**Background**

People who have lost their left hand below the elbow need a powered hand for everyday tasks: carrying a bag, holding a bottle, picking up small things. A clinic will supply a robotic prosthetic hand of adult size, with its forearm, and make the wearer's socket itself. Muscle electrodes in that socket give the commands.

**Goals**

- Carry 2 kg in a hook grip.
- Pinch with at least 20 N between the thumb and two fingers.
- Hold handles and bottles 30 to 60 mm across.
- Move each finger on its own. Close a fist within 1 s and bring the thumb across the palm within 1.5 s.
- Keep a grip without drawing current. If power fails on a handrail, the wearer must get free with the other hand.
- Let the wearer set the wrist with the other hand: any turn, and at least 20° of tilt in every direction. It must stay there under the payload.
- A knock on an outstretched fingertip should not break the finger.

**Constraints**

- At most 360 mm from mounting face to middle fingertip, 100 mm across the hand without the thumb, and 75 mm across the forearm.
- At most 900 g, battery included.
- The socket adapter has four M6 bolts on a 36 mm square. The electrode lead ends in a five-way 1.25 mm connector inside that square.
- Daily wear with sweat and light rain; no immersion. No loose leads that could snag.
- 100 hands a year. This is a premium product: function comes before price, but parts must suit small lots.
- The maker is a small prosthetics workshop. It cannot pay for a set of hard moulding tools, and its technicians assemble and repair with hand tools.

# The design

**What the hand has to carry**

Two kilograms over four fingers is 5 N each. The worst place is the tip of an open finger, where I estimate 120 N in that finger's drive. With the forearm level, the same load hangs about 150 mm from the wrist's centre: 20 N × 0.15 m = 3.0 N m, which the wrist must hold by itself. The rarer loads are harder: a knock on a straight finger, and a finger prised open after the power has gone.

**Where six motors fit**

Four fingers that move on their own need four drives. The thumb needs two: one swings it across the palm, one bends it. The outer joints follow the first ones through struts.

A drive inside each finger would leave the palm free. With its screw, bearing, motor and encoder it is 53 mm long, and the index finger's first segment is 44 mm, the little finger's 31. Motors in the forearm with cords would save room in the hand, but the wrist turns without end and would wind the cords up. So the drives lie in the palm, side by side, at the fingers' pitch of about 20.7 mm.

Each is a 12 mm gear motor on an M4 × 0.7 lead screw. At 1,200 rpm the nut travels 20 × 0.7 = 14 mm/s. A finger needs 10.6 mm for 90°, so a fist takes 0.76 s. The thumb's strokes are 16 mm, or 1.15 s.

The lead angle is 3.6°, below the friction angle of a greased steel and bronze thread, so the screw holds without current and needs no brake. A faster screw that the load could drive back would free the wearer easily, but it would draw current in every grip.

At the 1.47 A limit I reckon on 215 N at the nut. The crank's lever is 5.5 mm at both ends of its swing and 7.5 mm in between, which gives 1.2 to 1.6 N m at the knuckle. The thrust bearing takes 640 N static, three times the pull. The thumb's bend has a 14 mm arm: 215 N × 14 mm = 3.0 N m. Its swing reaches about 1.8 N m, because toward the palm the screw pushes on a bronze cup, which costs force. It must hold 2.2 N m against the fingers in a key grip.

**Metal where the force runs, nylon where the hand is seen**

The white segments, joint cores, shells, covers and forearm make twenty different shapes. Moulds for all of them would never pay at 100 hands a year, so they are powder-printed PA12, with pin holes sized afterwards, and painted. Nylon creeps under pins, so the drive's force reaches each finger through metal: two links pull a pair of 7075 cranks, which turn with the hinge pin and are pinned and bonded in the segment. The fingers' struts and levers are 1.5 mm 7075, laser cut and reamed. Running pins have only 0.02 mm of play, since the play of every joint adds up at the fingertip.

The knuckles and drive frames are milled 7075. They lie on the two faces of a 3 mm chassis plate, held by dowels and by screws from the back. The shells cover it. Fingertips, thumb, middle segments and palm carry NBR pads, whose small moulds are affordable. The little finger's middle segment has no room for one.

**Getting free from a rail**

A screw that locks is a trap when the battery is flat. I make each finger's two links its fuse. They are 5052-H32, milled to a waist 1.4 mm wide: 2 × 1.5 × 1.4 = 4.2 mm², which tears at 4.2 × 228 MPa = 960 N, 4.5 times the drive's pull. The finger then swings free.

That is 1.5 times the bearing's static rating, so the bearing is renewed with the links. A waist of 0.9 mm would spare the bearing, but every grip would pull it with 215 / 2.7 = 80 MPa, and pin friction, bending so narrow a neck, would bring its edge to about 190 MPa. Under that, again and again, this alloy would crack.

The thumb needs no fuse. A 1.5 mm hexagon key, put in through a notch at the shells' seam, winds its swing screw back.

**A wrist that slips before a finger breaks**

A turntable with one hinge would tilt in one plane only. A hollow ball, 45 mm across, tilts 25° every way and turns without end. Four disc springs squeeze it between an acetal seat and an acetal cap with about 450 N. I estimate that it slips at 5.9 N m in tilt and 3.8 N m in turn. On the middle fingertip's pad, 191 mm away, that is 5.9 / 0.191 = 31 N.

Leads pass through the hollow stud at the ball's centre. A twelve-way slip ring lets the hand turn without wringing them; plus and minus have four 2 A ways each, 8 A against an expected 6 A.

**The thumb's short bearing**

The bend motor lies on the swing axis inside a steel barrel, so its ribbon only twists. The barrel runs in two bushes whose centres are only 9.5 mm apart, because the swing fork and the thumb's carrier take the rest of the length. I estimate 715 N on the front ring at peak torque. A web ties that ring to its near leg, and it still has little fatigue margin: its life must be worked out before release, and its 1.1 mm wall thickened if that is too short.

**Building and mending it**

The wrist is clamped to the forearm first. Drives and fingers are built as units and fixed to the plate, then the thumb with its swing drive, the wrist adapter and the control board. Three screws hold this chassis on the ball. The palm shell goes on, its sensor is plugged in, and the back shell closes over the board. Battery, end plate and hatch come last. Four screws open the hand. To reach the index and middle fingers' drives, the thumb has to come off too.

**Check against the brief**

What I ask for below is not yet done in the model that follows. No hand may go to a wearer until it is.

- Payload 2 kg: to be tested. I expect about 120 N of 215 N in a drive and 3.0 of 5.9 N m at the wrist, plus the hand's own weight; the wrist's friction decides.
- Pinch 20 N: to be tested; I estimate 25 N.
- Handles 30 to 60 mm: to be tested. Round a thick bottle, thumb and fingers form a wedge, and the rubber pads must hold it by friction; the wedge's angle has yet to be worked out against that.
- Fist within 1 s, thumb within 1.5 s: met unloaded, at 0.76 s and 1.15 s.
- Separate fingers: met, with one drive each.
- Grip without current: met; the screw's 3.6° is below 5.7°, the friction angle at a coefficient of 0.1.
- Release without power: missed. A half-closed finger needs an estimated 75 N at its tip or 130 N on its middle segment, and the little finger more. Once a finger is closed past about 60°, a pull on its tip tilts the wrist first. It is a hard pull, one finger at a time, and each costs two links and a bearing. That can leave a wearer held fast, so the forearm needs a locking coupling at its end plate, which the other hand opens without a tool and no load can open. It uses up some of the 36 mm and 130 g still free, and the electrode lead must part there too.
- Wrist: any turn and 25° of tilt, met. The other hand needs 5.9 / 0.103 = 57 N at the knuckles to tilt it and 3.8 N m to turn it, which wearers have to try. The stop is the ball's edge on the stud, which I haven't sized for a fall. A hard fall on the knuckles bends the chassis plate; ball and stud must be worked out to outlast it, and strengthened if either would snap first.
- Knock on a fingertip: to be tested. When the wrist slips, the links carry an estimated 670 to 750 N; in a push their waists yield at 4.2 × 193 = 810 N. The margin is thin, and a pull of that size is over the thrust bearing's 640 N and may dent it: the hand needs a stronger bearing, or a wrist that slips sooner.
- Length 95 + 103 + 126 = 324 mm, breadth 90 mm, forearm 66 mm: met without the coupling, to be checked with it.
- Mass: estimated at 770 g without the coupling, 500 for the hand and 270 for the forearm with battery; to be weighed with it.
- Socket bolts and electrode connector: met without the coupling, by four M6 threads on a 36 mm square and a five-way 1.25 mm receptacle inside it. The coupling must keep both.
- Sweat and rain: to be tested. The boards are coated and the hatch has a gasket, but the joints are open and have no seals; if water reaches the motors or the steel bearings, sealed motors and stainless bearings must replace them.
- Leads: met. All run inside. A force sensor under the pad of the thumb's base would need a lead that lies slack in the corner of the recess under the thumb, so there is none; the motors' current tells how hard the thumb's base is pressed, less exactly.
- Small lots: met; of the parts made for this hand, only the rubber pads need moulds.
- Hand tools: to be tested, since the pins and two bushes are pressed in.
- Price: not costed.
- The thumb's front bearing ring is the piece I would put on a fatigue rig first.

design.py (build123d, millimetres) builds the pieces and their assembly, and ends with product, the parts list, where each made piece names the folder of its shop programs. Its other words: bodies: what moves as one, the first standing still; joins: how the copies of a body hold; joints: a tree, each at 0 in the pose drawn; stops: copies that meet at the end of a range; loops: pins that close a linkage; couples: gears, screws, belts and cables; cables: drawn only; order: each copy with the way it comes from, and how far; show: about six seconds of the product at work; stands: false if it is held, hung or bolted down; mounted: what a wall, door or bench holds; yearly: how many are made in a year; spec: the ratings, loads, sizes and flows of such a product; drives: what moves each axis; tools: tool points with their payload; tolerances: datums, sizes and fits that matter, by piece. Part 1 of 4:

FILE: design.py
"""Powered prosthetic left hand on its forearm: six screw drives, coupled fingers and a friction ball wrist."""

import math
from collections import defaultdict, namedtuple
from functools import cache

from build123d import *


# The hand's own frame: X from the knuckle axis to the wrist, Y from the back to the palm, Z toward the thumb.
HAND_HEIGHT = 45.1

# ---------------------------------------------------------------- fits
PLAY = 0.3  # between printed faces that move
SEAM_GAP = 0.15  # each white segment ends this far short of its hinge
BOND = 0.1  # bond line round a core or a pad
PIN_PRESS = 0.05  # a pin's hole in nylon is this much under size
PIN_RUN = 0.02  # and this much over size where the pin turns: the play of all pins adds up at the fingertip
KNURL_L, PIN_LEAD = 1.6, 0.3  # every pin is knurled at the end that enters last, and chamfered at the other
FAR = 60  # a cut that runs right through
CLEAR = {2: 2.2, 2.5: 2.7, 3: 3.2}  # clearance holes, ISO 273 fine
WIDE_CLEAR = {2: 2.4, 3: 3.4}  # ISO 273 medium, for patterns of screws in printed pieces
PITCH = {2: 0.4, 2.5: 0.45, 3: 0.5, 4: 0.7, 6: 1}

# ---------------------------------------------------------------- digits: x along the digit, y to its pad, z along the hinge
# A pair of metal levers carries the drive into each first and middle segment, and into the thumb's tip: radius of hub and eye, the tang (y from, y to, length),
# the free edge of the rib between the two tangs, the cross pin through both, and the side from which it is pressed
Lever = namedtuple("Lever", "hub eye tang rib pin side")
CRANK = Lever(2.7, 2.4, (-0.6, 5.6, 19), 3.4, (15.5, 3.4), 1)
MIDDLE_LEVER = Lever(2.3, 2.2, (0.8, 5.6, 12.8), 4.7, (8.2, 3.9), 1)
TIP_LEVER = Lever(2.7, 2.3, (0.4, 5.2, 16), 0.3, (13, 2.8), -1)
TANG_LEAD, TANG_PIN, TANG_PIN_L, TANG_PIN_Z, TANG_HOLE_END = 0.6, 1.5, 12, 7, 5.5  # the cross pin lies sunk in a blind hole
# A joint is a dark ball with two flats and a tongue, inside the ears of the next white segment.
# anchor: where a strut leaves the ball; lug: where the segment is driven (radius, angle from x); lug_w: over the lug or the two levers;
# wedges: relief on the pad side of the inner and the outer segment, and on the back of the inner one.
Joint = namedtuple("Joint", "ball flat ear pin tongue slot anchor lug lug_w lever wedges")
KNUCKLE = Joint(8.5, 7.2, 4.5, 3, 9.5, 13, (5.2, -35), (7.5, 40), 6.6, CRANK, (0, 0, 0))
MIDDLE_JOINT = Joint(7.7, 6.2, 3.8, 2.5, 8.7, 10.5, (3.7, -10), (5.1, 55), 5, MIDDLE_LEVER, (48, 50, 12))
TIP_JOINT = Joint(6.9, 5.5, 3.5, 2.5, 7.8, 9, None, (4.8, 65), 6.4, None, (35, 40, 8))
THUMB_ROOT = Joint(7.4, 7.2, 5, 3, 0, 0, (4.7, -62), None, 0, None, (0, 0, 0))
THUMB_JOINT = Joint(9.3, 7.6, 4.2, 3, 10, 12, None, (5.9, 74), 5, TIP_LEVER, (28, 46, 0))
TONGUE_W, NECK_STEP = 3.8, 0.1
KNUCKLE_W, TONGUE_END, CUTTER_R, TAIL_FILLET = 14.6, -1.2, 1.6, 0.5  # over its milled flats a knuckle has 0.2 a side in the ears
CRANK_POCKETS, CRANK_POCKET_W = [(-6, 2.9, -1.7), (-2.4, 2.3, -2.9)], 8.6  # in a knuckle: x from, x to, floor
KNUCKLE_SLITS = [(1.6, 12, -4.7), (1.6, 7.2, -5.4)]  # for the strut and for its eye: x from, x to, floor
SLOT_LAND, SLOT_THROAT = 1.2, 7
LUG_EYE = 2.4
LINK_PIN = 2
WINDOW_D, PUNCH_D = 3.2, 1.8  # the lug pin is pressed through a notch in one cheek of a core, and driven out through the other
CHANNEL = (-5, 5.6, 8.4, 2.5)  # through each segment, for the strut and the core's stem: y from, y to, width, corner
STEM = 3.2  # a core's stem stands this far behind its ball
SHEET = 1.5  # struts, links and levers
STRUT_W, STRUT_EYE, STRUT_SLOT, GROOVE_L = 3, 2.2, 2, 14
THUMB_STRUT_W = 2.2  # passes the root pin when the thumb is bent
THUMB_ANCHOR_PIN, THUMB_ANCHOR_EYE = 3, 2.6  # it spans the carrier's channel: the strut's 270 N bend it with 300 MPa
ANCHOR_PIN_L, CRANK_PIN_L = 10, 12

# z: place on the knuckle axis; fan: splay; flex: knuckle angle as drawn; radii: at knuckle, middle and tip joint; pins: their hinge pins' lengths
Finger = namedtuple("Finger", "z fan flex first middle tip radii pins")
FULL, SLIM = (10, 9.5, 8.6), (9.6, 8.9, 8.1)
FINGERS = {
    "index": Finger(31, 3, 57, 44, 24, 21, FULL, (19, 18, 16)),
    "middle": Finger(10.35, 1, 65, 47, 27, 21, FULL, (19, 18, 16)),
    "ring": Finger(-10.35, -1, 55, 44, 24, 21, FULL, (19, 18, 16)),
    "little": Finger(-31, -3, 61, 31, 20, 16, SLIM, (19, 17, 16)),
}
KNUCKLE_TRAVEL = 90
# A tip's sections, as shares of its length and root radius: x, back, pad side, half width.
TIP_ROWS = [
    (-0.25, 1, 1, 1), (0, 1, 1, 1), (0.22, 0.985, 0.97, 0.98), (0.42, 0.965, 0.9, 0.945), (0.6, 0.945, 0.79, 0.89),
    (0.75, 0.93, 0.62, 0.81), (0.87, 0.915, 0.36, 0.68), (0.945, 0.905, 0, 0.51), (0.985, 0.9, -0.4, 0.31), (1, 0.89, -0.72, 0.13),
]
TIP_PAD_AT, TIP_PAD_SIZE, TIP_PAD_DEPTH, TIP_PAD_LEAN = (0.66, 0.69), (0.42, 0.95), 2.2, 0.95  # shares, but for the depth
PAD_PROUD, PAD_ROOM = 0.3, 6
# Rubber pads lie where a bottle or a handle touches: the middle of the pad's floor, its lean toward the tip, length and width
Pad = namedtuple("Pad", "at lean size")
MIDDLE_PAD, THUMB_BASE_PAD, THUMB_TIP_PAD = Pad((12, 7.5), 1, (12, 8)), Pad((27, 14.2), -4, (26, 10)), Pad((20.5, 5.7), 11, (30, 10.5))

THUMB_SPAN, THUMB_LEAN, THUMB_TIP_L = Vector(41.3, 5), -9, 43  # from the base's hinge to the tip's; the tip leans back
THUMB_R = 10.6
NAIL_R, NAIL_FROM, NAIL_LEAN = 13, (16, -10.4), 3  # the flatter face on the back of the thumb's tip, with a crease along each side
THUMB_ROWS = [(-6, 0, 11.4), (4, 0.8, 11.2), (14, 4.4, 10.7), (24, 7.2, 10.7), (34, 6.4, 10.8), (44, 4.6, 10.55)]  # the base's round sections: x, y, radius
THUMB_OPEN, THUMB_TRAVEL = 69, 60  # from the direction of the fingers
THUMB_X = 24
THUMB_HEAD_D, THUMB_HEAD_H, THUMB_RECESS_D, THUMB_RECESS_Z = 4, 0.8, 5.4, 9.5  # the tip's headed pin in its recess
THUMB_PIN_L = 19.5
SWING_Y, SWING_Z = 24, 19.5  # the swing axis
SWING_OPEN, SWING_TRAVEL = 20, 70  # from +Z toward the palm
BEND_ARM, SWING_ARM = 14, 11.5  # from each thumb hinge to its lead screw
THUMB_SLIT = [(0, -7.6), (30, 2.7), (30, 10.3), (0, 0)]  # in which the strut swings
LEVER_HUB, LEVER_PIN_AT, LEVER_EYE = 3, (13.5, 4.5), 2.6
# The bend drive is shut in: a hood covers the carrier's front and both tracks and runs up to a drum on the thumb's base, and a visor reaches under the base's back
COVER_T, DRUM_R = 1.1, 9.9
HOOD_FRONT, HOOD_STRIPS = [(-29.1, -5.2), (-29.1, 2.3), (-27.6, 4.9), (-27.6, 9.1)], (-3, 3)  # its outline, and the edges of the strips over the tracks
HOOD_POCKET = [(-28, -3), (-28, 1.7), (-24.4, 7.9), (-23.9, 8.5)]
VISOR_END, VISOR_SLIT = 104, 78  # degrees about the thumb's hinge
PRONG_W, PRONG_PAST, LEVER_SLOT_W, FORK_SLOT_W = 2.2, 0.45, 4.55, 4.45

# ---------------------------------------------------------------- screw drive: x along the screw from the bearing's front face, y to the open side
SCREW_D, SCREW_HEAD_D, SCREW_HEAD_L = 4, 7, 1.2
SCREW_THREAD_END, SCREW_NOSE = -0.5, 1.6  # the thread runs on past the nut's rear stop; the tip stands so far past the nut's centre
HEX_AF, HEX_L, HEX_PLAY, HEX_RELIEF, HEX_LEAD = 2, 2.6, 0.03, 0.6, 0.3  # the gear head's shaft slides in a hexagon socket of the screw's head
KEY_AF, KEY_L = 1.5, 2  # socket in a thumb screw's tip: without power, a hexagon key in the swing screw turns the thumb out of a grip
BEARING_D, BEARING_W, BEARING_WASHER, BEARING_PLAY = 9, 4, 1.2, 0.2  # thrust ball bearing F4-9M, which takes the pull of a grip
SEAT_L, SHOULDER_L = 4.2, 1.2
CUP_D, CUP_L, CUP_PLAY, CUP_END_PLAY, CUP_BORE = 9.4, 1.8, 0.1, 0.05, 4  # a bronze cup centres the screw's head and takes a push
NOSE_D, NOSE_PITCH, NOSE_L = 10, 0.5, 2.5  # the gear head's nose, M10 x 0.5
MOTOR_D, MOTOR_SHAFT_D, GEAR_L, CAN_L, ENCODER_D, ENCODER_L = 12, 3, 8, 16, 11, 3
HEAD_END, NOSE_X = BEARING_W + SCREW_HEAD_L, SEAT_L + CUP_L
MOTOR_END = NOSE_X + NOSE_L + GEAR_L + CAN_L + ENCODER_L
FRAME_REAR, FRAME_THREAD_L = NOSE_X + NOSE_L - 0.2, 3.2
FRAME_W, FRAME_CHANNEL_W, FRAME_WALL_TOP, FRAME_BLOCK, FRAME_CORNER = 14.4, 10.1, 3.3, 6.25, 1.6
TRACK_W, TRACK_DEPTH, TRACK_RUNOUT_R = 3.05, 2.5, 5
NUT_D, NUT_W, THUMB_NUT_W, TRUNNION_D, TRUNNION_SPAN = 6.5, 6.6, 5.7, 2.98, 14.2
ROLLER_D, ROLLER_BORE, ROLLER_L, ROLLER_FLANGE = 4.4, 3.05, 1.8, (5.6, 0.45)  # on the trunnions of the thumb's nuts; the fork holds each in by its flange
ROLLER_LEAD, ROLLER_PLAY = 0.3, 0.05
# A thumb nut enters its channel askew, one trunnion after the other, and is swung square in its two unbroken tracks: the angle, the side step, and the point that it turns about
NUT_SKEW, NUT_SKEW_SHIFT, NUT_SKEW_AT = 45.5, 1.62, (1.55, 6.4)
# A finger's two links are its fuse: a hard tug tears them at a smooth waist in the shank. The finger then swings free, and the links are renewed with their thrust bearing.
# So a hand that has lost its power may be freed from a rail by prising its fingers open, but not surely: the pull is hard, and the end plate still lacks the coupling that must open instead.
LINK_L, LINK_W, LINK_EYE, LINK_CROWN, LINK_Z = 14.4, 2.8, 2.9, 2.4, 3.4
FUSE_W, FUSE_R = 1.4, 8  # the waist, midway between the eyes, and the radius of its flanks
SCREW_Y, BEARING_X = 6.5, 24.7  # the finger drives in the hand
PLATE_Y, PLATE_T = -1, 3  # the chassis plate's palm side
MOUNT_SCREW, MOUNT_DOWEL, MOUNT_DOWEL_L = 2.5, 2, 10
DOWEL_SLOT_W, DOWEL_ROOM = MOUNT_DOWEL + PIN_RUN, 0.15  # a finger's rear dowel slides in a slot of the plate, with this much room each way along the finger
DOWEL_POSITION = 0.01  # of the two dowel holes in a knuckle and in its frame, each pair reamed in one set-up
SWING_X = 68.4
BEND_STROKE = 2 * BEND_ARM * math.tan(math.radians(THUMB_TRAVEL / 2))
SWING_STROKE = 2 * SWING_ARM * math.tan(math.radians(SWING_TRAVEL / 2))
# front: of the frame; floor: of the channel; back: the nut's rearmost place; stroke: of a track that is closed, and stops the nut, at both ends; foot: its height and its ends
Frame = namedtuple("Frame", "front floor back stroke foot screws dowels")
FINGER_FRAME = Frame(-17.7, -3.55, -5.45, None, (PLATE_Y - SCREW_Y, -17.7, FRAME_REAR), (-11.7, -6.8), (-15.3, -3.2))
SWING_FRAME = Frame(-25.4, -5, -6.3, SWING_STROKE, (PLATE_Y - SWING_Y + SWING_ARM, -20, -2), (-16.5, -5.5), (-11,))
BEND_FRAME = Frame(-26.5, -4.3, -7.3, BEND_STROKE, None, None, None)
CARRIER_HALF, CARRIER_BEVEL, CARRIER_CORNER = 6.5, 2.2, 2.6
BARREL_D, BARREL_BORE, BARREL_PLAY = 14, 12.2, 0.02
COLLAR_X, COLLAR_D, COLLAR_L, COLLAR_ROOM = 0.5, 17.4, 4.5, 19.8  # the barrel's collar holds it on the carrier by one set screw
DOG_W, DOG_L, DOG_PLAY, DOG_FLOOR = 4, 2, 0.05, 5.7  # two dogs on the barrel enter notches in the carrier
BUSH_D, BUSH_FLANGE_D, BUSH_FLANGE_L, BUSH_PLAY, BUSH_PRESS, END_PLAY = 16, 17.4, 1, 0.14, 0.06, 0.1  # pressing a bush in takes up half of its play
SADDLE_T, SADDLE_R, SADDLE_LEG_W, SADDLE_LEGS, SADDLE_ARCH_Y, SADDLE_SHOULDER_Y, SADDLE_TAP_L = 5, 9.1, 5.2, (0, 18.8), 13.2, 17, 6.5
SADDLE_WEB_SLOPE = 35  # a web ties the ring's outer flank to the near leg, over the index finger's motor
FORK_W, FORK_GAP, FORK_R, FORK_NECK_R, FORK_HUB_R, FORK_HUB_L, FORK_BOSS, FORK_BOSS_W = 9.8, 6.8, 8.6, 7.9, 7.9, 2.4, 10.5, 6
SET_SCREW, SET_SCREW_L, SET_POINT_D, SET_POINT_L = 3, 4, 2, 0.75  # ISO 4028 M3 x 4, short dog point
SET_SCREW_Z, SET_POINT_HOLE, SET_POINT_DEPTH, FORK_PLAY = (-2.2, 2.2), 2.05, 0.9, 0.02
TAIL_L, TAIL_W, TAIL_T = 23.8, 12, 3.2  # of a knuckle, on the back of the plate

# ---------------------------------------------------------------- shells
# x, half width, back, palm, widest line, fullness of back and palm, height of the ball of the thumb
SHELL_ROWS = [
    (1, 43.2, -12.6, 17.5, 2, 4.5, 4, 0),
    (13, 44.8, -13.6, 19, 4, 3.8, 3.8, 1),
    (25, 45, -14.3, 20.5, 5.5, 3.2, 3.5, 6.5),
    (37, 43.7, -14.6, 23.5, 6.5, 2.85, 3.2, 12),
    (49, 41.6, -14.6, 26, 7, 2.65, 3.1, 10.6),
    (61, 38.6, -14.6, 28, 7.5, 2.55, 3.1, 8.9),
    (73, 34.4, -14.6, 29.5, 8, 2.4, 3.2, 7.8),
    (85, 29, -14.5, 30.5, 8.5, 2.25, 2.6, 4),
    (96, 22.6, -14.1, 31.1, 8.5, 2, 2, 0),
]
MOUND_Z, MOUND_W = 23, 19
WALL, RIM_L = 1.6, 4
SEAM_Y, PALM_FRONT, CHEEK_Y = 11, 10.7, 4
KEY_WAY_W = 2.4  # notch at the seam, through which a key reaches the swing screw
EDGE_BLEND = 0.8  # along the back's edge at the knuckles
SCOOP_Z, SCOOP_R, SCOOP_DEPTH, SCOOP_LEAN = (-20.7, 0, 20.7), 14, 1.8, 24  # hollows of the back's edge between the knuckles
RECESS_X, RECESS_Z, WELL_Y = 41.5, 7.6, 13  # the thumb's recess in the palm
WELL_SCREW_AT, WELL_RIB = (16, 20.1), (14, 4.4)
LIP_SPANS, LIP_T, LIP_H = [(14, 54, -1), (42, 54, 1), (79, 85, -1)], 1, 2  # x from, x to, side
SHELL_SCREWS = [(16, 0), (16, -20.1), (81, 13), (81, -13)]
SHELL_SCREW, SHELL_SCREW_L, SHELL_SCREW_Y, BOSS_D, PILLAR_D, COUNTERBORE_D, INSERT_L = 2, 25, 16.5, 7, 5, 4.2, 4
PALM_PAD_AT, PALM_PAD_TILT, PALM_PAD_SIZE = (35, 20, -17), (11, 7), (26, 26, 9)
SENSOR_D, SENSOR_T, SENSOR_LEAD_AT, LEAD_HOLE_D = 13, 0.4, (-6.5, -5), 5

# ---------------------------------------------------------------- chassis and board
# The plate is whole from the saddles to the wrist: 300 N across the knuckles, as in leaning on the hand, bend it with 300 MPa of the 503 that it bears.
PLATE_OUTLINE = [(7.5, -36), (24, -36), (66, -24.5), (85.3, -16.5), (85.3, 16.5), (77, 18.5), (73, 25.5), (62, 25.5), (24, 36), (7.5, 36)]
PLATE_CORNER = 2
PLATE_WINDOWS = [(23.5, 0, 8, 6), (35, -8.5, 10, 9), (35, 8.5, 10, 9)]  # x, z, length, width; the leads of the palm sensor and the inner motors pass here
SENSOR_WAY_AT = (21.5, 0)
BOARD_X, BOARD_W, BOARD_T, BOARD_CORNER, BOARD_SPACER = (25, 75.5), 38, 1, 2, (4, 2.5)
BOARD_SCREWS = [(28, -15.5), (28, 15.5), (72.5, -15.5), (72.5, 15.5)]
BOARD_Y = PLATE_Y - PLATE_T - BOARD_SPACER[1]
# A socket: x, z, the way its mouth faces (degrees from -z toward +x), kind. Kinds: ways, width, depth, height, mouth from the origin.
SOCKET_KINDS = {
    **{kind: (ways, ways + 2, 5.4, 3.2, 3.5) for kind, ways in {"Motor": 6, "Electrode": 5, "Power": 4, "Signal": 3, "Sensor": 2, "Wrist": 12}.items()},
    "Battery": (7, 14.3, 6.1, 2, 3.3),
}
SOCKETS = {
    "little": (58.5, -15.4, 0, "Motor"), "ring": (48, -15.4, 0, "Motor"), "swing": (37.5, -15.4, 0, "Motor"),
    "index": (58.5, 15.4, 180, "Motor"), "middle": (48, 15.4, 180, "Motor"), "bend": (37.5, 15.4, 180, "Motor"),
    "power 1": (71.6, -7.9, 90, "Power"), "power 2": (71.6, 7.9, 90, "Power"), "signal": (71.6, 0, 90, "Signal"),
    "sensor": (28.6, 0, 270, "Sensor"),
}
PLUG_OUT, PLUG_IN, SOCKET_WALL = 1.2, 3, 0.5

# ---------------------------------------------------------------- wrist and forearm: x from the ball's centre toward the elbow
WRIST_X, WRIST_Y, BALL_R, WRIST_FLEX = 103, 8.5, 22.5, 15
BALL_BORE_R, NECK_R, NECK_X, WRIST_TILT, WRIST_TURN = 18, 19.8, -16, 25, 180
SPIGOT_L, SPIGOT_PLAY, FLANGE_T, ADAPTER_POCKET = 6, 0.06, 1.5, (24, 4.5)
SHELF_X, SHELF_T, NOTCH = 77, 5.5, (10, 13, 3.5)  # notch for the leads: width, inner radius, corner
ADAPTER_TONGUE, ADAPTER_CORNER = (63, -13, 6), 3  # it runs on under the swing drive: x of its end, z from, z to
SHELF_SCREWS = [(81, -6), (81, 6), (66.5, -9), (66.5, 2.5)]
BALL_SCREW_X, BALL_SCREW_ANGLES = -12.8, (0, 120, 240)
SEAT_R, SEAT_X = 20.5, (11, 30)
STUD_D, STUD_PITCH, STUD_BORE, STUD_THREAD_L, STUD_FLANGE_D, STUD_FLANGE_T, STUD_PCD = 10, 1, 6.5, 7.5, 31, 2.5, 23
STUD_NECK_D, STUD_NECK_X, STUD_SOCKET_D = 15.4, 23, 12.5  # round the slip ring
STUD_FLATS, STUD_FLATS_L, STUD_ANGLES = 8.6, 12.5, (60, 180, 300)
SLIP_X, SLIP_D, SLIP_L, ROTOR_D, ROTOR_L = 24.5, 12.4, 20, 5, 5  # capsule slip ring
CAP_X, CAP_D, CAP_FLOOR = 5, 32.6, 11
WASHER_AF, WASHER_T, WASHER_CORNER, WASHER_PLAY = 22, 3, 3, 0.2  # a hexagon in the cap, with flats on the stud: it keeps the cap from turning
DISC_SPRING_OD, DISC_SPRING_ID, DISC_SPRING_T, DISC_SPRING_L0, DISC_SPRING_H0 = 20, 10.2, 0.5, 1.15, 0.65  # DIN 2093 C 20
DISC_FITTED = 0.8  # two nested pairs press with 450 N: the wrist slips at 5.9 N m of tilt, before a knock breaks a finger, and at 3.8 N m of turn
ARM_X, ARM_RADII, ARM_WALL = (7, 119), (23.2, 33), 2
BULKHEAD_T, RIB_T, RIB_TOP, RIB_BORE, RIB_X = 3, 2, 2, 32.6, (60, 100)
PACK_SIZE, PACK_Y, PACK_X = (68, 18.6, 37), -9, 48  # two 18650 cells side by side
END_T, END_RECESS = 7, (40, 4.5)
END_BOLT, END_SQUARE = 6, 36  # the four-hole face of prosthetic socket adapters: M6 on a 36 square
END_PCD, END_ANGLES, END_INSERT_L, END_BOSS_D, END_BOSS_L = 54, (0, 90, 180, 270), 5, 8, 9
# The electrodes are plugged in from inside the wearer's socket: a receptacle is set in silicone in a slot of the end plate, with its mouth sunk in the recess
RECEPTACLE_SIZE, RECEPTACLE_X, RECEPTACLE_Y, RECEPTACLE_SLOT = (10.5, 3.6, 8), 5, 6, (9.6, 3.8, 1.1)
BATTERY_PAD_T = 4  # foam, squeezed to the 3 behind the battery

# ---------------------------------------------------------------- hatch on the forearm's palm side: x along the arm from its middle, z outward from its panel's front
HATCH_X, HATCH_SIZE, HATCH_DEPTH, HATCH_GAP, PANEL_T = 74, (70, 31, 4), 6.5, 0.2, 2
HATCH_SCREWS, HATCH_SEAT, HATCH_BOSS_D = [(x, y) for x in (-31, 31) for y in (-11.5, 11.5)], 1, 8
GASKET_T, GASKET_FITTED, GASKET_W, LAND_T = 2, 1.4, 3, 2.5  # closed-cell EPDM foam, which seals at 0.1 MPa
HATCH_COLLAR_D, HATCH_RIB, HATCH_RIB_Y = 4.2, (52, 2, 8), 11  # a collar at each screw sets the squeeze; with a rib under each long side the hatch bows by a tenth of it
JACK_X, JACK_WELL, SWITCH_X, PANEL_PLAY = -22, 12, -2, 0.2  # each sits in a well, where it is not knocked
SUPPLY_SIZE, SUPPLY_T, SUPPLY_DROP, SUPPLY_SCREWS = (52, 22), 1.6, 14, [(-14.5, 8), (12, -8)]  # the supply board, on two pillars of the hatch
TAB_SLOT, TAG_HOLE = (5.4, 1.2), 1.8  # the switch and the charging socket are soldered straight into it
SUPPLY_SOCKETS = {"battery": (-15.5, -7.2, 0, "Battery"), "wrist": (16, 7.2, 180, "Wrist"), "electrodes": (22, -0.6, 90, "Electrode")}

# ---------------------------------------------------------------- rocker switch and charging socket as sold
SWITCH_L = 21  # rim length, in front of the panel
SWITCH_W = 15  # rim width
SWITCH_RIM = 2  # rim thickness
SWITCH_CUT_L = 19.2  # cut-out length
SWITCH_CUT_W = 13  # cut-out width
SWITCH_PANEL_MIN = 0.8  # thinnest panel
SWITCH_PANEL_MAX = 2.5  # thickest panel
SWITCH_DEPTH = 12.5  # body depth behind the panel's front, without the tabs
SWITCH_TILT = 10  # tilt of the rocker to either side
SWITCH_TAB_W = 4.8  # width of the push-on tabs
SWITCH_TAB_L = 7.5  # length of the tabs
SWITCH_TABS = [[0, 0], [7, 0]]  # tabs' places, x and y
JACK_PIN = 1.3  # centre pin
JACK_MOUTH = 3.9  # opening for the plug
JACK_FLANGE = 10.2  # flange diameter
JACK_FLANGE_H = 1.5  # flange height
JACK_NECK = 8  # major diameter of the neck's thread
JACK_FLATS = 7.3  # across the neck's two flats
JACK_LEN = 12  # neck length behind the panel's front
JACK_DEEP = 9  # depth that the plug enters
JACK_PANEL = 2  # panel thickness as drawn
JACK_NUT = 10  # nut, across flats
JACK_NUT_H = 2  # nut height
JACK_TAGS = [[0, 0], [0, -2.6], [0, 2.6]]  # solder tags, as [x, y]: centre pin, sleeve, switch
JACK_TAG = [1.6, 0.3, 5]  # tag: width, thickness, length

# ================================================================ linkage sums
X, Y, Z = Vector(1, 0, 0), Vector(0, 1, 0), Vector(0, 0, 1)


def polar(radius, angle):
    return Vector(radius * math.cos(math.radians(angle)), radius * math.sin(math.radians(angle)))


def tan(angle):
    return math.tan(math.radians(angle))


def on_sphere(radius, x):
    """The point of a sphere's section that lies at x."""
    return Vector(x, math.sqrt(radius**2 - x**2))


def bearing_of(v):
    return math.degrees(math.atan2(v.Y, v.X))


def strut_length(span, inner, outer, lean=0):
    """From the inner joint's anchor to the outer joint's lug, with the digit open."""
    return (span + polar(outer.lug[0], outer.lug[1] + lean) - polar(*inner.anchor)).length


def curl(span, inner, outer, angle, lean=0):
    """How far the strut turns the outer joint when the inner one is bent by angle."""
    anchor = polar(inner.anchor[0], inner.anchor[1] - angle) - span
    arm, strut = outer.lug[0], strut_length(span, inner, outer, lean)
    between = math.degrees(math.acos((anchor.length**2 + arm**2 - strut**2) / (2 * anchor.length * arm)))
    return bearing_of(anchor) % 360 - between - outer.lug[1] - lean


def finger_angles(finger, knuckle):
    middle = curl(X * finger.first, KNUCKLE, MIDDLE_JOINT, knuckle)
    return knuckle, middle, curl(X * finger.middle, MIDDLE_JOINT, TIP_JOINT, middle)


def crank_pin(knuckle):
    """A finger's crank pin, in its drive's frame."""
    pin = polar(KNUCKLE.lug[0], KNUCKLE.lug[1] + knuckle)
    return Vector(-pin.X - BEARING_X, pin.Y - SCREW_Y)


def nut_place(knuckle):
    pin = crank_pin(knuckle)
    return pin.X + math.sqrt(LINK_L**2 - pin.Y**2)


FINGER_SCREW_TIP = round(nut_place(0) - SCREW_NOSE, 1)
THUMB_SCREW_TIP = round(BEND_FRAME.back - BEND_STROKE - SCREW_NOSE, 1)
THUMB_PIVOT = Vector(BEND_FRAME.back - BEND_STROKE / 2, BEND_ARM)  # in the carrier
THUMB_ANCHOR = THUMB_PIVOT + polar(THUMB_ROOT.anchor[0], THUMB_ROOT.anchor[1] + 180 - THUMB_OPEN)
THUMB_HINGE = Pos(THUMB_SPAN) * Rot(0, 0, THUMB_LEAN)  # in the thumb base
THUMB_TIP_TRAVEL = curl(THUMB_SPAN, THUMB_ROOT, THUMB_JOINT, THUMB_TRAVEL, THUMB_LEAN)
CARRIER_X = THUMB_X - THUMB_PIVOT.X
LEVER_TAIL = 90 + THUMB_OPEN - THUMB_TRAVEL / 2
BARREL_SPAN = (CARRIER_X + COLLAR_X - SWING_X, FORK_W / 2)  # from the middle of the swing fork
DOG_ANGLE = 90 - SWING_OPEN - SWING_TRAVEL / 2  # from the fork's set screws
COLLAR_SCREW_X = COLLAR_X + COLLAR_L / 2
SADDLE_X = (CARRIER_X + COLLAR_X + COLLAR_L + END_PLAY + BUSH_FLANGE_L, SWING_X - FORK_W / 2 - FORK_HUB_L - END_PLAY - BUSH_FLANGE_L - SADDLE_T)
DRAWN = [finger_angles(finger, finger.flex) for finger in FINGERS.values()]
WINDOW_ANGLES = [(min(angles) + max(angles)) / 2 for angles in zip(*DRAWN)]

LOW = (Align.CENTER, Align.CENTER, Align.MIN)
HIGH = (Align.CENTER, Align.CENTER, Align.MAX)


# ================================================================ features that several pieces share
def block(x, y, z, mode=Mode.ADD):
    """A box between two x, two y and two z."""
    with Locations((min(x), min(y), min(z))):
        Box(abs(x[1] - x[0]), abs(y[1] - y[0]), abs(z[1] - z[0]), align=Align.MIN, mode=mode)


def rod(axis, at, d, span, mode=Mode.ADD):
    """A cylinder along "x", "y" or "z" between two values; at gives the other two coordinates."""
    origin = list(at)[:2]
    origin.insert("xyz".index(axis), min(span))
    with Locations(Plane(origin, z_dir=[float(axis == name) for name in "xyz"])):
        Cylinder(d / 2, abs(span[1] - span[0]), align=LOW, mode=mode)


def drill(axis, at, d, span=(-FAR, FAR)):
    rod(axis, at, d, span, Mode.SUBTRACT)


def polygon(points, mode=Mode.ADD):
    """A polygon through points in either sense."""
    points = [Vector(p) for p in points]
    area = sum(a.X * b.Y - a.Y * b.X for a, b in zip(points, points[1:] + points[:1]))
    Polygon(*(points if area > 0 else points[::-1]), align=None, mode=mode)


def circle(at, radius, mode=Mode.ADD):
    with Locations(at):
        Circle(radius, mode=mode)


def layer(sketch, span, mode=Mode.ADD, both_sides=False):
    """Extrudes a sketch between two z, and with both_sides between their negatives too."""
    for low, high in (span, (-span[1], -span[0]))[: 1 + both_sides]:
        extrude(sketch.moved(Pos(0, 0, low)), high - low, dir=(0, 0, 1), mode=mode)


def turned(profile, axis=Axis.X, mode=Mode.ADD):
    """Revolves a profile of (length, radius) about X or Z."""
    with BuildSketch(Plane.XY if axis == Axis.X else Plane.ZX) as section:
        polygon(profile)
    revolve(section.sketch, axis, mode=mode)


def ball_with_flats(radius, flat, x=0):
    with BuildPart() as ball:
        with Locations((x, 0, 0)):
            Sphere(radius)
            Box(FAR, FAR, 2 * flat, mode=Mode.INTERSECT)
    return ball.part


def closed_curve(points):
    """A face inside a smooth closed curve, as a section for a loft."""
    return Face(Wire([Edge.make_spline([Vector(p) for p in points], periodic=True, parameters=list(range(len(points) + 1)))]))


def slot(start, end, width, mode=Mode.ADD):
    """A slot between two centres."""
    start, end = Vector(start), Vector(end)
    with Locations((start + end) / 2):
        SlotCenterToCenter((end - start).length, width, rotation=bearing_of(end - start), mode=mode)


def lug_foot(joint):
    """The edge of the lug or the levers that is nearest the back; tongue and ball stay behind it."""
    return joint.lever.tang[0] if joint.lever else polar(*joint.lug).Y - LUG_EYE


def channel(span, under=0.0, mode=Mode.SUBTRACT):
    low, high, width, corner = CHANNEL
    with BuildSketch(Plane.YZ.offset(span[0])) as section:
        with Locations(((low + high) / 2, 0)):
            RectangleRounded(high - low - 2 * under, width - 2 * under, corner - under)
    extrude(section.sketch, span[1] - span[0], mode=mode)


def cut_ears(joint):
    """Ends a segment at its hinge, all but the two ears that hold the pin."""
    edge = [(SEAM_GAP, -FAR), (SEAM_GAP, 0), (SEAM_GAP + FAR * tan(joint.wedges[1]), FAR), (-FAR, FAR), (-FAR, -FAR)]
    with BuildSketch() as behind:
        polygon(edge)
        Circle(joint.ear, mode=Mode.SUBTRACT)
    layer(behind.sketch, (-FAR, FAR), Mode.SUBTRACT)
    drill("z", (0, 0), 2 * joint.ear + 2 * PLAY, (-joint.flat - PLAY, joint.flat + PLAY))
    drill("z", (0, 0), joint.pin - PIN_PRESS)


def cut_socket(joint):
    """The socket for the ball, and the slot in the back for its tongue."""
    add(ball_with_flats(joint.ball + PLAY, joint.flat + PLAY), mode=Mode.SUBTRACT)
    block((-1, joint.slot), (-FAR, lug_foot(joint)), (-TONGUE_W / 2 - PLAY, TONGUE_W / 2 + PLAY), Mode.SUBTRACT)


def add_strut_lug(joint):
    """The slit lug that reaches into the ball and takes the strut's pin."""
    eye, root = polar(*joint.lug), joint.ball + 2 * PLAY
    shoulder = polar(root, 90 - joint.wedges[1]) + Vector(2 * SEAM_GAP, 0)
    with BuildSketch() as lug:
        circle(eye, LUG_EYE)
        polygon([eye, (eye.X, lug_foot(joint)), (root + 0.5, lug_foot(joint)), shoulder, eye + polar(LUG_EYE, 70)])
    layer(lug.sketch, (-joint.lug_w / 2, joint.lug_w / 2))
    block((-FAR, eye.X + STRUT_EYE + PLAY), (0, FAR), (-STRUT_SLOT / 2, STRUT_SLOT / 2), Mode.SUBTRACT)
    drill("z", eye, LINK_PIN - PIN_PRESS, (-joint.lug_w / 2, joint.lug_w / 2))


def cut_tang_socket(joint):
    """A slot for each lever, with a rib between them under which the strut passes."""
    (low, high, end), half = joint.lever.tang, joint.lug_w / 2 + BOND
    for side in (-1, 1):
        block((-1, end + BOND), (low - BOND, high + BOND), (side * (half - SHEET - 2 * BOND), side * half), Mode.SUBTRACT)
    if joint.lever.rib > low:
        block((-1, end + BOND), (low - BOND, joint.lever.rib), (-half, half), Mode.SUBTRACT)


def drill_tang_pin(joint):
    """Reamed in one jig with the hinge's bore, so that the cross pin sets both levers in line with the ears."""
    drill("z", joint.lever.pin, TANG_PIN - PIN_PRESS, (-joint.lever.side * TANG_HOLE_END, joint.lever.side * FAR))


def cut_core_seat(joint, length):
    """Ends a segment at the next hinge, with the seat for that joint's core and room for the next segment's ears and lug."""
    end = length - SEAM_GAP
    with BuildSketch() as beyond:
        polygon([(end - FAR * tan(joint.wedges[2]), -FAR), (end, 0), (end - FAR * tan(joint.wedges[0]), FAR), (end + FAR, FAR), (end + FAR, -FAR)])
    layer(beyond.sketch, (-FAR, FAR), Mode.SUBTRACT)
    drill("z", (length, 0), 2 * (joint.ear + PLAY))
    add(ball_with_flats(joint.ball + BOND, joint.flat + BOND, length), mode=Mode.SUBTRACT)
    with BuildSketch() as sweep_of_lug:
        circle((length, 0), joint.lug[0] + LUG_EYE + PLAY)
        polygon([(length - FAR, 0), (length + FAR, 0), (length + FAR, FAR), (length - FAR, FAR)], Mode.INTERSECT)
    layer(sweep_of_lug.sketch, (-joint.lug_w / 2 - PLAY, joint.lug_w / 2 + PLAY), Mode.SUBTRACT)
    with BuildSketch() as groove:  # lets the strut's eye through
        top = joint.lug[0] + STRUT_EYE
        polygon([(length - GROOVE_L, 0), (length, 0), (length, top), (length - joint.ear, top), (length - GROOVE_L, CHANNEL[1] - 1)])
    layer(groove.sketch, (-STRUT_SLOT / 2, STRUT_SLOT / 2), Mode.SUBTRACT)


def add_tongue(joint):
    with BuildSketch() as tongue:
        Circle(joint.tongue)
        polygon([(0, -FAR), (FAR, -FAR), (FAR, lug_foot(joint) - PLAY), (0, lug_foot(joint) - PLAY)], Mode.INTERSECT)
    layer(tongue.sketch, (-TONGUE_W / 2, TONGUE_W / 2))


def cut_anchor(joint):
    """The slit in which the leaving strut swings, and the hole for its pin."""
    anchor = polar(*joint.anchor)
    with BuildSketch() as slit:
        circle(anchor, STRUT_EYE + PLAY)
        polygon([(0.5, FAR), (0.5, 0), anchor - Vector(0, STRUT_W / 2 + PLAY), (FAR, anchor.Y - STRUT_W / 2 - PLAY), (FAR, FAR)])
    layer(slit.sketch, (-STRUT_SLOT / 2, STRUT_SLOT / 2), Mode.SUBTRACT)
    drill("z", anchor, LINK_PIN - PIN_PRESS)


def pad_plane(seat):
    """The floor of a pad."""
    out = polar(1, 90 - seat.lean)
    return Plane(Vector(seat.at), x_dir=(out.Y, -out.X, 0), z_dir=out)


def pad_room(seat, more=0.0):
    length, width = (size + 2 * more for size in seat.size)
    with BuildPart() as room:
        with BuildSketch(pad_plane(seat)):
            RectangleRounded(length, width, 0.42 * min(length, width))
        extrude(amount=PAD_ROOM)
    return room.part


def rubber_pad(seat, body):
    """A pad with the crown of the piece in which it lies, its flat back on z = 0."""
    flat = pad_plane(seat).location.inverse()
    with BuildPart() as pad:
        add(pad_room(seat).moved(flat))
        add(body.moved(Pos(0, 0, PAD_PROUD) * flat), mode=Mode.INTERSECT)
    return pad.part


# ================================================================ fingers
NECK_L, KNUCKLE_TOP, TAIL_TOP = BEARING_X + FINGER_FRAME.front, SCREW_Y + FINGER_FRAME.floor, PLATE_Y - PLATE_T
LEDGE = Vector(CRANK_POCKETS[0][1], lug_foot(KNUCKLE))  # the cranks of the open finger stop on it


def run_out(corner, step):
    """The cutter's radius at the foot of a step that rises toward the back from a corner: its foot, its top and the radius."""
    return corner - X * math.sqrt(step * (2 * CUTTER_R - step)), corner - Y * step, CUTTER_R


def knuckle_outline():
    """Side view of a knuckle: tail, neck, tongue and ledge."""
    j, tail_back = KNUCKLE, TAIL_TOP - TAIL_T
    neck = run_out(Vector(-NECK_L, tail_back), j.ball + tail_back)
    tongue = run_out(Vector(TONGUE_END, -j.ball), on_sphere(j.tongue, TONGUE_END).Y - j.ball)
    nose = Vector(on_sphere(j.tongue, LEDGE.Y).Y, LEDGE.Y)
    with BuildSketch() as outline:
        with BuildLine():
            Polyline(nose, LEDGE, (LEDGE.X, KNUCKLE_TOP), (-NECK_L, KNUCKLE_TOP), (-NECK_L, TAIL_TOP), (-TAIL_L, TAIL_TOP), (-TAIL_L, tail_back), neck[0])
            RadiusArc(*neck)
            Line(neck[1], tongue[0])
            RadiusArc(*tongue)
            RadiusArc(tongue[1], nose, -j.tongue)
        make_face()
    return outline.sketch


@cache
def make_knuckle():
    j, half = KNUCKLE, KNUCKLE_W / 2
    with BuildPart() as knuckle:
        Sphere(j.ball)
        rod("x", (0, 0), 2 * (j.ball - NECK_STEP), (-TAIL_L, 0))
        block((-FAR, FAR), (-FAR, FAR), (-TONGUE_W / 2, TONGUE_W / 2))
        layer(knuckle_outline(), (-half, half), Mode.INTERSECT)
        for side in (-1, 1):
            block((-FAR, -NECK_L), (-FAR, FAR), (side * TAIL_W / 2, side * FAR), Mode.SUBTRACT)
        fillet(knuckle.edges().filter_by(Axis.Z).sort_by_distance((-NECK_L, TAIL_TOP, 0))[0], TAIL_FILLET)
        block((0, FAR), (LEDGE.Y, FAR), (-CRANK_POCKET_W / 2, CRANK_POCKET_W / 2), Mode.SUBTRACT)
        for cuts, width in ((CRANK_POCKETS, CRANK_POCKET_W), (KNUCKLE_SLITS, STRUT_SLOT)):
            for start, end, floor in cuts:
                with BuildSketch(Plane.ZX.offset(floor)) as pocket:
                    with Locations((0, (start + end) / 2)):
                        RectangleRounded(width, end - start, STRUT_SLOT / 2 - 0.001)
                extrude(pocket.sketch, FAR, mode=Mode.SUBTRACT)
        drill("z", (0, 0), j.pin + PIN_RUN)
        drill("z", polar(*j.anchor), LINK_PIN)
        for places, d in ((FINGER_FRAME.screws, CLEAR[MOUNT_SCREW]), (FINGER_FRAME.dowels, MOUNT_DOWEL)):
            for x in places:
                drill("y", (-BEARING_X - x, 0), d)
    return knuckle.part


def lever(joint):
    """A plate that turns on the hinge pin, takes the driving pin in its eye, and is pinned and bonded with its tang in the segment."""
    (hub, rim, (low, high, end), *_), eye = joint.lever, polar(*joint.lug)
    flank = joint.lug[1] + math.degrees(math.acos((hub - rim) / joint.lug[0]))
    with BuildPart() as plate:
        with BuildSketch() as outline:
            polygon([(0, low), (end, low), (end, high), (eye.X, high), eye + polar(rim, flank), polar(hub, flank)])
            chamfer(outline.vertices().group_by(Axis.X)[-1], TANG_LEAD)
            Circle(hub)
            circle(eye, rim)
        extrude(amount=SHEET)
        drill("z", (0, 0), joint.pin + PIN_RUN)
        drill("z", eye, LINK_PIN)
        drill("z", joint.lever.pin, TANG_PIN)
    return plate.part


@cache
def make_crank():
    return lever(KNUCKLE)


@cache
def make_middle_lever():
    return lever(MIDDLE_JOINT)


def first_segment(finger):
    j, crank = KNUCKLE, polar(*KNUCKLE.lug)
    ears, frame_top, links = j.flat + PLAY, SCREW_Y + FRAME_WALL_TOP, LINK_Z + SHEET + PLAY
    with BuildPart() as segment:
        turned([(-j.ear - 1, 0), (-j.ear - 1, finger.radii[0]), (finger.first, finger.radii[1]), (finger.first, 0)])
        cut_ears(j)
        cut_socket(j)
        with BuildSketch() as closed:  # what would meet the knuckle's neck and the drive frame in a fist
            neck = KNUCKLE_TOP + PLAY
            polygon([(-1, 0), (neck, 0), (neck, NECK_L - PLAY), (frame_top + PLAY, NECK_L - PLAY), (frame_top + PLAY, FAR), (-1, FAR)])
        layer(closed.sketch, (-ears, ears), Mode.SUBTRACT)
        block((0, frame_top + PLAY), (crank.Y - LINK_CROWN - PLAY, FAR), (-links, links), Mode.SUBTRACT)
        cut_tang_socket(j)
        drill_tang_pin(j)
        drill("z", crank, LINK_PIN - PIN_PRESS)  # right through, so that the crank pin can be driven out
        channel((CRANK.tang[2] + BOND, finger.first))
        with BuildSketch() as throat:  # the slot opens into the channel under the skin
            polygon([(j.slot, SLOT_LAND - finger.radii[0]), (j.slot + SLOT_THROAT, CHANNEL[0]), (j.slot + SLOT_THROAT, 0), (j.slot, 0)])
        layer(throat.sketch, (-TONGUE_W / 2 - PLAY, TONGUE_W / 2 + PLAY), Mode.SUBTRACT)
        cut_core_seat(MIDDLE_JOINT, finger.first)
    return segment.part


@cache
def middle_blank(finger):
    j = MIDDLE_JOINT
    with BuildPart() as blank:
        turned([(-j.ear - 1, 0), (-j.ear - 1, finger.radii[1]), (finger.middle, finger.radii[2]), (finger.middle, 0)])
        cut_ears(j)
        cut_core_seat(TIP_JOINT, finger.middle)
    return blank.part


def has_middle_pad(finger):
    """The little finger's middle segment has no room for one."""
    return finger.radii == FULL


def middle_segment(finger):
    j, stem = MIDDLE_JOINT, finger.middle - TIP_JOINT.ball - STEM - BOND
    with BuildPart() as segment:
        add(middle_blank(finger))
        cut_socket(j)
        cut_tang_socket(j)
        drill_tang_pin(j)
        block((0, stem), (CHANNEL[0] + 2, j.lever.rib), (-STRUT_SLOT / 2, STRUT_SLOT / 2), Mode.SUBTRACT)  # the tip's strut passes here
        channel((stem, finger.middle))
        if has_middle_pad(finger):
            add(pad_room(MIDDLE_PAD, BOND), mode=Mode.SUBTRACT)
    return segment.part


@cache
def tip_body(length, radius):
    """Round at the root, straight along the nail, and drawn up to a point on the pad side."""
    sections = []
    for x, back, pad, half in TIP_ROWS:
        ring = [polar(radius, 90 + 30 * k) for k in range(12)]
        sections.append(closed_curve([(x * length, (pad - back) / 2 * radius + p.Y * (pad + back) / 2, p.X * half) for p in ring]))
    with BuildPart() as body:
        loft(sections)
    return body.part


def tip_seat(finger):
    """Of a fingertip's pad."""
    radius = finger.radii[2]
    lean = math.degrees(math.atan(TIP_PAD_LEAN * radius / finger.tip))
    crown = Vector(TIP_PAD_AT[0] * finger.tip, TIP_PAD_AT[1] * radius)
    return Pad(crown - polar(TIP_PAD_DEPTH, 90 - lean), lean, (TIP_PAD_SIZE[0] * finger.tip, TIP_PAD_SIZE[1] * radius))


def fingertip(finger):
    with BuildPart() as tip:
        add(tip_body(finger.tip, finger.radii[2]))
        cut_ears(TIP_JOINT)
        cut_socket(TIP_JOINT)
        add_strut_lug(TIP_JOINT)
        add(pad_room(tip_seat(finger), BOND), mode=Mode.SUBTRACT)
    return tip.part


def tip_pad(finger):
    return rubber_pad(tip_seat(finger), tip_body(finger.tip, finger.radii[2]))

def core(joint, travel, drawn):
    """The dark ball of a joint, keyed into the inner segment by its stem."""
    floor, reach, half = lug_foot(joint) - PLAY, joint.lug[0] + LUG_EYE + PLAY, joint.lug_w / 2 + PLAY
    bent, window_angle = polar(joint.lug[0], joint.lug[1] + travel), joint.lug[1] + drawn
    with BuildPart() as ball:
        add(ball_with_flats(joint.ball, joint.flat))
        add_tongue(joint)
        channel((-joint.ball - STEM, -joint.ball / 2), BOND, Mode.ADD)
        with BuildSketch() as pocket:  # the outer segment's lug or levers swing here
            polygon([(-reach, floor), (FAR, floor), (FAR, FAR), (-reach, FAR)])
            if joint.lever:
                slot(bent, (0, 0), 2 * (joint.lever.hub + PLAY))
                slot((0, 0), polar(*joint.anchor) if joint.anchor else (FAR, 0), 2 * (joint.lever.hub + PLAY))
            else:
                circle(bent, LUG_EYE + PLAY)
                Circle(joint.lug[0] - LUG_EYE - PLAY, mode=Mode.SUBTRACT)
        layer(pocket.sketch, (-half, half), Mode.SUBTRACT)
        with BuildSketch() as slit:  # for the strut that arrives
            polygon([(-15, -4.5), (0, 0.8), (joint.lug[0], 0.8 + joint.lug[0] / 2), (joint.lug[0], FAR), (-15, FAR)])
        layer(slit.sketch, (-STRUT_SLOT / 2, STRUT_SLOT / 2), Mode.SUBTRACT)
        with BuildSketch() as window:
            slot(polar(joint.lug[0], window_angle), polar(joint.lug[0] + 4, window_angle), WINDOW_D)
        layer(window.sketch, (-FAR, -joint.lug_w / 2), Mode.SUBTRACT)
        if joint is not THUMB_JOINT:  # the thumb's tip comes off with its strut, once the anchor pin is out
            drill("z", polar(joint.lug[0], window_angle), PUNCH_D, (0, FAR))
        if joint is TIP_JOINT:  # in the little finger the middle levers reach into the stem
            with Locations((-FINGERS["little"].middle, 0, 0)):
                cut_tang_socket(MIDDLE_JOINT)
        if joint.anchor:
            cut_anchor(joint)
        drill("z", (0, 0), joint.pin + PIN_RUN)
    return ball.part


def bar_outline(length, eyes, width):
    """Two eyes joined by a narrower bar, with filleted shoulders."""
    with BuildSketch() as outline:
        with Locations((length / 2, 0)):
            Rectangle(length, width)
        for x, radius in zip((0, length), eyes):
            circle((x, 0), radius)
        fillet([v for v in outline.vertices() if abs(abs(v.Y) - width / 2) < 1e-6], width)
    return outline.sketch


def bar(length, eyes, width, pins):
    with BuildPart() as part:
        layer(bar_outline(length, eyes, width), (0, SHEET))
        for x, pin in zip((0, length), pins):
            drill("z", (x, 0), pin + PIN_RUN)
    return part.part


def strut(span, inner, outer):
    return bar(strut_length(span, inner, outer), (STRUT_EYE, STRUT_EYE), STRUT_W, (LINK_PIN, LINK_PIN))


@cache
def make_first_segment():
    return first_segment(FINGERS["index"])


@cache
def make_long_first_segment():
    return first_segment(FINGERS["middle"])


@cache
def make_short_first_segment():
    return first_segment(FINGERS["little"])


@cache
def make_middle_segment():
    return middle_segment(FINGERS["index"])


@cache
def make_long_middle_segment():
    return middle_segment(FINGERS["middle"])


@cache
def make_short_middle_segment():
    return middle_segment(FINGERS["little"])


@cache
def make_fingertip():
    return fingertip(FINGERS["index"])


@cache
def make_short_fingertip():
    return fingertip(FINGERS["little"])


@cache
def make_finger_pad():
    return tip_pad(FINGERS["index"])


@cache
def make_short_finger_pad():
    return tip_pad(FINGERS["little"])


@cache
def make_middle_pad():
    return rubber_pad(MIDDLE_PAD, middle_blank(FINGERS["index"]))


@cache
def make_middle_core():
    return core(MIDDLE_JOINT, finger_angles(FINGERS["little"], KNUCKLE_TRAVEL)[1], WINDOW_ANGLES[1])


@cache
def make_tip_core():
    return core(TIP_JOINT, finger_angles(FINGERS["little"], KNUCKLE_TRAVEL)[2], WINDOW_ANGLES[2])


@cache
def make_finger_strut():
    return strut(X * FINGERS["index"].first, KNUCKLE, MIDDLE_JOINT)


@cache
def make_long_finger_strut():
    return strut(X * FINGERS["middle"].first, KNUCKLE, MIDDLE_JOINT)


@cache
def make_short_finger_strut():
    return strut(X * FINGERS["little"].first, KNUCKLE, MIDDLE_JOINT)


@cache
def make_tip_strut():
    return strut(X * FINGERS["index"].middle, MIDDLE_JOINT, TIP_JOINT)


@cache
def make_long_tip_strut():
    return strut(X * FINGERS["middle"].middle, MIDDLE_JOINT, TIP_JOINT)


@cache
def make_short_tip_strut():
    return strut(X * FINGERS["little"].middle, MIDDLE_JOINT, TIP_JOINT)


FUSE_CENTRES = [(LINK_L / 2, side * (FUSE_W / 2 + FUSE_R)) for side in (-1, 1)]


def link_outline():
    return bar_outline(LINK_L, (LINK_EYE, LINK_CROWN), LINK_W)


@cache
def make_drive_link():
    with BuildPart() as link:
        layer(link_outline(), (0, SHEET))
        drill("z", (0, 0), TRUNNION_D + PIN_RUN)
        drill("z", (LINK_L, 0), LINK_PIN + PIN_RUN)
        for at in FUSE_CENTRES:
            drill("z", at, 2 * FUSE_R)
    return link.part


# ================================================================ thumb
def fork_outline(arm, half_travel, hub, gap):
    """Two round-ended prongs along +x from a hub, with the slot in which a roller runs."""
    side, reach = (gap + PRONG_W) / 2, arm / math.cos(math.radians(half_travel)) + PRONG_PAST
    with BuildSketch() as outline:
        polygon([(0, -hub), (arm - 4, -side - PRONG_W / 2), (reach, -side - PRONG_W / 2), (reach, side + PRONG_W / 2), (arm - 4, side + PRONG_W / 2), (0, hub)])
        for y in (-side, side):
            circle((reach, y), PRONG_W / 2)
        slot((arm - PLAY, 0), (FAR, 0), gap, Mode.SUBTRACT)
    return outline.sketch


def lever_arm_outline(more=0.0):
    """The part of a thumb lever that lies in the thumb base: its arm, and a web that is flush with the base's drum."""
    with BuildSketch() as outline:
        Circle(DRUM_R + more)
        polygon([(0, 0), polar(FAR, bearing_of(Vector(LEVER_PIN_AT))), polar(FAR, LEVER_TAIL)], Mode.INTERSECT)
        slot((0, 0), LEVER_PIN_AT, 2 * (LEVER_EYE + more))
    return outline.sketch


def thumb_lever_outline():
    with BuildSketch() as outline:
        Circle(LEVER_HUB)
        add(lever_arm_outline())
        add(fork_outline(BEND_ARM, THUMB_TRAVEL / 2, LEVER_HUB - 0.4, LEVER_SLOT_W), rotation=LEVER_TAIL)
    return outline.sketch


@cache
def make_thumb_lever():
    with BuildPart() as lever:
        layer(thumb_lever_outline(), (0, SHEET))
        drill("z", (0, 0), THUMB_ROOT.pin + PIN_RUN)
        drill("z", LEVER_PIN_AT, LINK_PIN + PIN_RUN)
    return lever.part


@cache
def thumb_base_blank():
    with BuildPart() as outer_end:  # about the tip's hinge
        loft([Face(Wire.make_circle(radius, Plane((x, y, 0), x_dir=-Y, z_dir=X))).moved(THUMB_HINGE.inverse()) for x, y, radius in THUMB_ROWS])
        channel((-THUMB_JOINT.ball - STEM - PLAY, 0))
        cut_core_seat(THUMB_JOINT, 0)
    return outer_end.part.moved(THUMB_HINGE)


@cache
def make_thumb_base():
    j = THUMB_ROOT
    with BuildPart() as base:
        add(thumb_base_blank())
        add(pad_room(THUMB_BASE_PAD, BOND), mode=Mode.SUBTRACT)
        cut_ears(j)
        with BuildSketch() as cheeks:  # room for the carrier with its visor and hood, open and bent
            room = j.ball + BOND + COVER_T + PLAY
            Circle(room)
            polygon([(-1, -FAR), (2.5, -FAR), (2.5, -j.ball), (room, 0), (11.9, 6), (12.5, FAR), (-1, FAR)])
        layer(cheeks.sketch, (-j.flat - PLAY, j.flat + PLAY), Mode.SUBTRACT)
        layer(lever_arm_outline(), (BOND - LINK_Z, LINK_Z - BOND))
        drill("z", (0, 0), j.pin - PIN_PRESS)
        with BuildSketch() as slots:
            add(lever_arm_outline(PLAY))
            polygon([(0, 0), (LEVER_PIN_AT[0], LEVER_PIN_AT[1] + LEVER_EYE + PLAY), (0, LEVER_PIN_AT[1] + LEVER_EYE + PLAY)])
        layer(slots.sketch, (LINK_Z - BOND, LINK_Z + SHEET + BOND), Mode.SUBTRACT, both_sides=True)
        with BuildSketch() as slit:
            polygon(THUMB_SLIT)
            Circle(LEVER_HUB)
        layer(slit.sketch, (-STRUT_SLOT / 2, STRUT_SLOT / 2), Mode.SUBTRACT)
        drill("z", LEVER_PIN_AT, LINK_PIN - PIN_PRESS)
    return base.part


@cache
def make_thumb_base_pad():
    return rubber_pad(THUMB_BASE_PAD, thumb_base_blank())


@cache
def thumb_tip_blank():
    with BuildPart() as blank:
        add(tip_body(THUMB_TIP_L, THUMB_R))
        with Locations(Pos(Vector(NAIL_FROM)) * Rot(0, 0, NAIL_LEAN) * Pos(0, NAIL_R, 0)):
            Cylinder(NAIL_R, 2 * FAR, rotation=(0, 90, 0), mode=Mode.INTERSECT)
        cut_ears(THUMB_JOINT)
    return blank.part


@cache
def make_thumb_tip_pad():
    return rubber_pad(THUMB_TIP_PAD, thumb_tip_blank())


@cache
def make_thumb_tip():
    j = THUMB_JOINT
    with BuildPart() as tip:
        add(thumb_tip_blank())
        add(pad_room(THUMB_TIP_PAD, BOND), mode=Mode.SUBTRACT)
        cut_socket(j)
        cut_tang_socket(j)
        drill_tang_pin(j)
        drill("z", (0, 0), THUMB_RECESS_D, (THUMB_RECESS_Z, FAR))
    return tip.part


@cache
def make_thumb_tip_lever():
    return lever(THUMB_JOINT)


@cache
def make_thumb_core():
    return core(THUMB_JOINT, THUMB_TIP_TRAVEL, 0)


@cache
def make_thumb_strut():
    return bar(strut_length(THUMB_SPAN, THUMB_ROOT, THUMB_JOINT, THUMB_LEAN), (THUMB_ANCHOR_EYE, STRUT_EYE), THUMB_STRUT_W, (THUMB_ANCHOR_PIN, LINK_PIN))


@cache
def make_thumb_pin():
    # A straight knurl under the head grips the ear; it is rolled on and not drawn
    r, head = THUMB_JOINT.pin / 2, THUMB_HEAD_D / 2
    with BuildPart() as pin:
        turned([(-THUMB_PIN_L, 0), (-THUMB_PIN_L, r - 0.3), (0.3 - THUMB_PIN_L, r), (0, r), (0, head), (THUMB_HEAD_H - 0.3, head), (THUMB_HEAD_H, head - 0.3), (THUMB_HEAD_H, 0)], Axis.Z)
    return pin.part


def cut_motor_bore():
    """Bearing seat with its shoulder, and the thread for the gear head's nose."""
    drill("x", (0, 0), SCREW_D + BEARING_PLAY, (-SHOULDER_L, FRAME_REAR))
    drill("x", (0, 0), BEARING_D, (0, FRAME_REAR))
    drill("x", (0, 0), NOSE_D - NOSE_PITCH, (SEAT_L, FRAME_REAR))
    drill("x", (0, 0), NOSE_D, (FRAME_REAR - FRAME_THREAD_L, FRAME_REAR))


def cut_nut_channel(frame, corner):
    with BuildSketch(Plane.ZX.offset(frame.floor)) as plan:
        with Locations((0, -SHOULDER_L - FAR / 2)):
            RectangleRounded(FRAME_CHANNEL_W, FAR, corner)
    extrude(plan.sketch, FAR, mode=Mode.SUBTRACT)


def cut_closed_tracks(frame):
    """The trunnions' slots, whose ends stop the nut."""
    with BuildSketch() as track:
        slot((frame.back - frame.stroke, 0), (frame.back, 0), TRACK_W)
    layer(track.sketch, (-FAR, FAR), Mode.SUBTRACT)


def carrier_outline():
    """Side view of the carrier: the drive's frame, with cheeks that rise to the thumb's hinge."""
    front, rise = BEND_FRAME.front, THUMB_ROOT.ball
    with BuildSketch() as outline:
        with BuildLine():
            nose, back = THUMB_PIVOT + polar(rise, 155), THUMB_PIVOT + polar(rise, 25)
            foot = back.X + (back.Y - CARRIER_HALF) * tan(25)
            Polyline(nose, (front, nose.Y - (nose.X - front) / tan(25)), (front, -CARRIER_HALF), (FRAME_REAR, -CARRIER_HALF), (FRAME_REAR, CARRIER_HALF), (foot, CARRIER_HALF), back)
            CenterArc(THUMB_PIVOT, rise, 25, 130)
        make_face()
        fillet(outline.vertices().sort_by_distance((foot, CARRIER_HALF))[0], 3.5)
    return outline.sketch


@cache
def make_thumb_carrier():
    f, half = BEND_FRAME, FRAME_W / 2
    with BuildPart() as carrier:
        layer(carrier_outline(), (-half, half))
        chamfer(carrier.edges().filter_by(Axis.X).group_by(Axis.Y)[0], CARRIER_BEVEL)
        block((COLLAR_X, FAR), (-FAR, FAR), (-FAR, FAR), Mode.SUBTRACT)
        spigot = (BARREL_BORE - BARREL_PLAY) / 2
        turned([(COLLAR_X, 0), (COLLAR_X, spigot), (FRAME_REAR - 0.3, spigot), (FRAME_REAR, spigot - 0.3), (FRAME_REAR, 0)])
        cut_motor_bore()
        cut_nut_channel(f, CARRIER_CORNER)
        cut_closed_tracks(f)
        with BuildSketch() as notch:
            slot((COLLAR_X - DOG_L, 0), (COLLAR_X, 0), DOG_W)
        layer(notch.sketch, (DOG_FLOOR, half), Mode.SUBTRACT, both_sides=True)
        drill("y", (COLLAR_SCREW_X, 0), SET_POINT_HOLE, (spigot - SET_POINT_DEPTH, FAR))
        drill("z", THUMB_PIVOT, THUMB_ROOT.pin + PIN_RUN)
        drill("z", THUMB_ANCHOR, THUMB_ANCHOR_PIN)
    return carrier.part


def carrier_seat(more=0.0):
    """The carrier's side view with the bond line of its covers."""
    with BuildSketch() as outline:
        add(carrier_outline())
        offset(amount=BOND + more)
    return outline.sketch
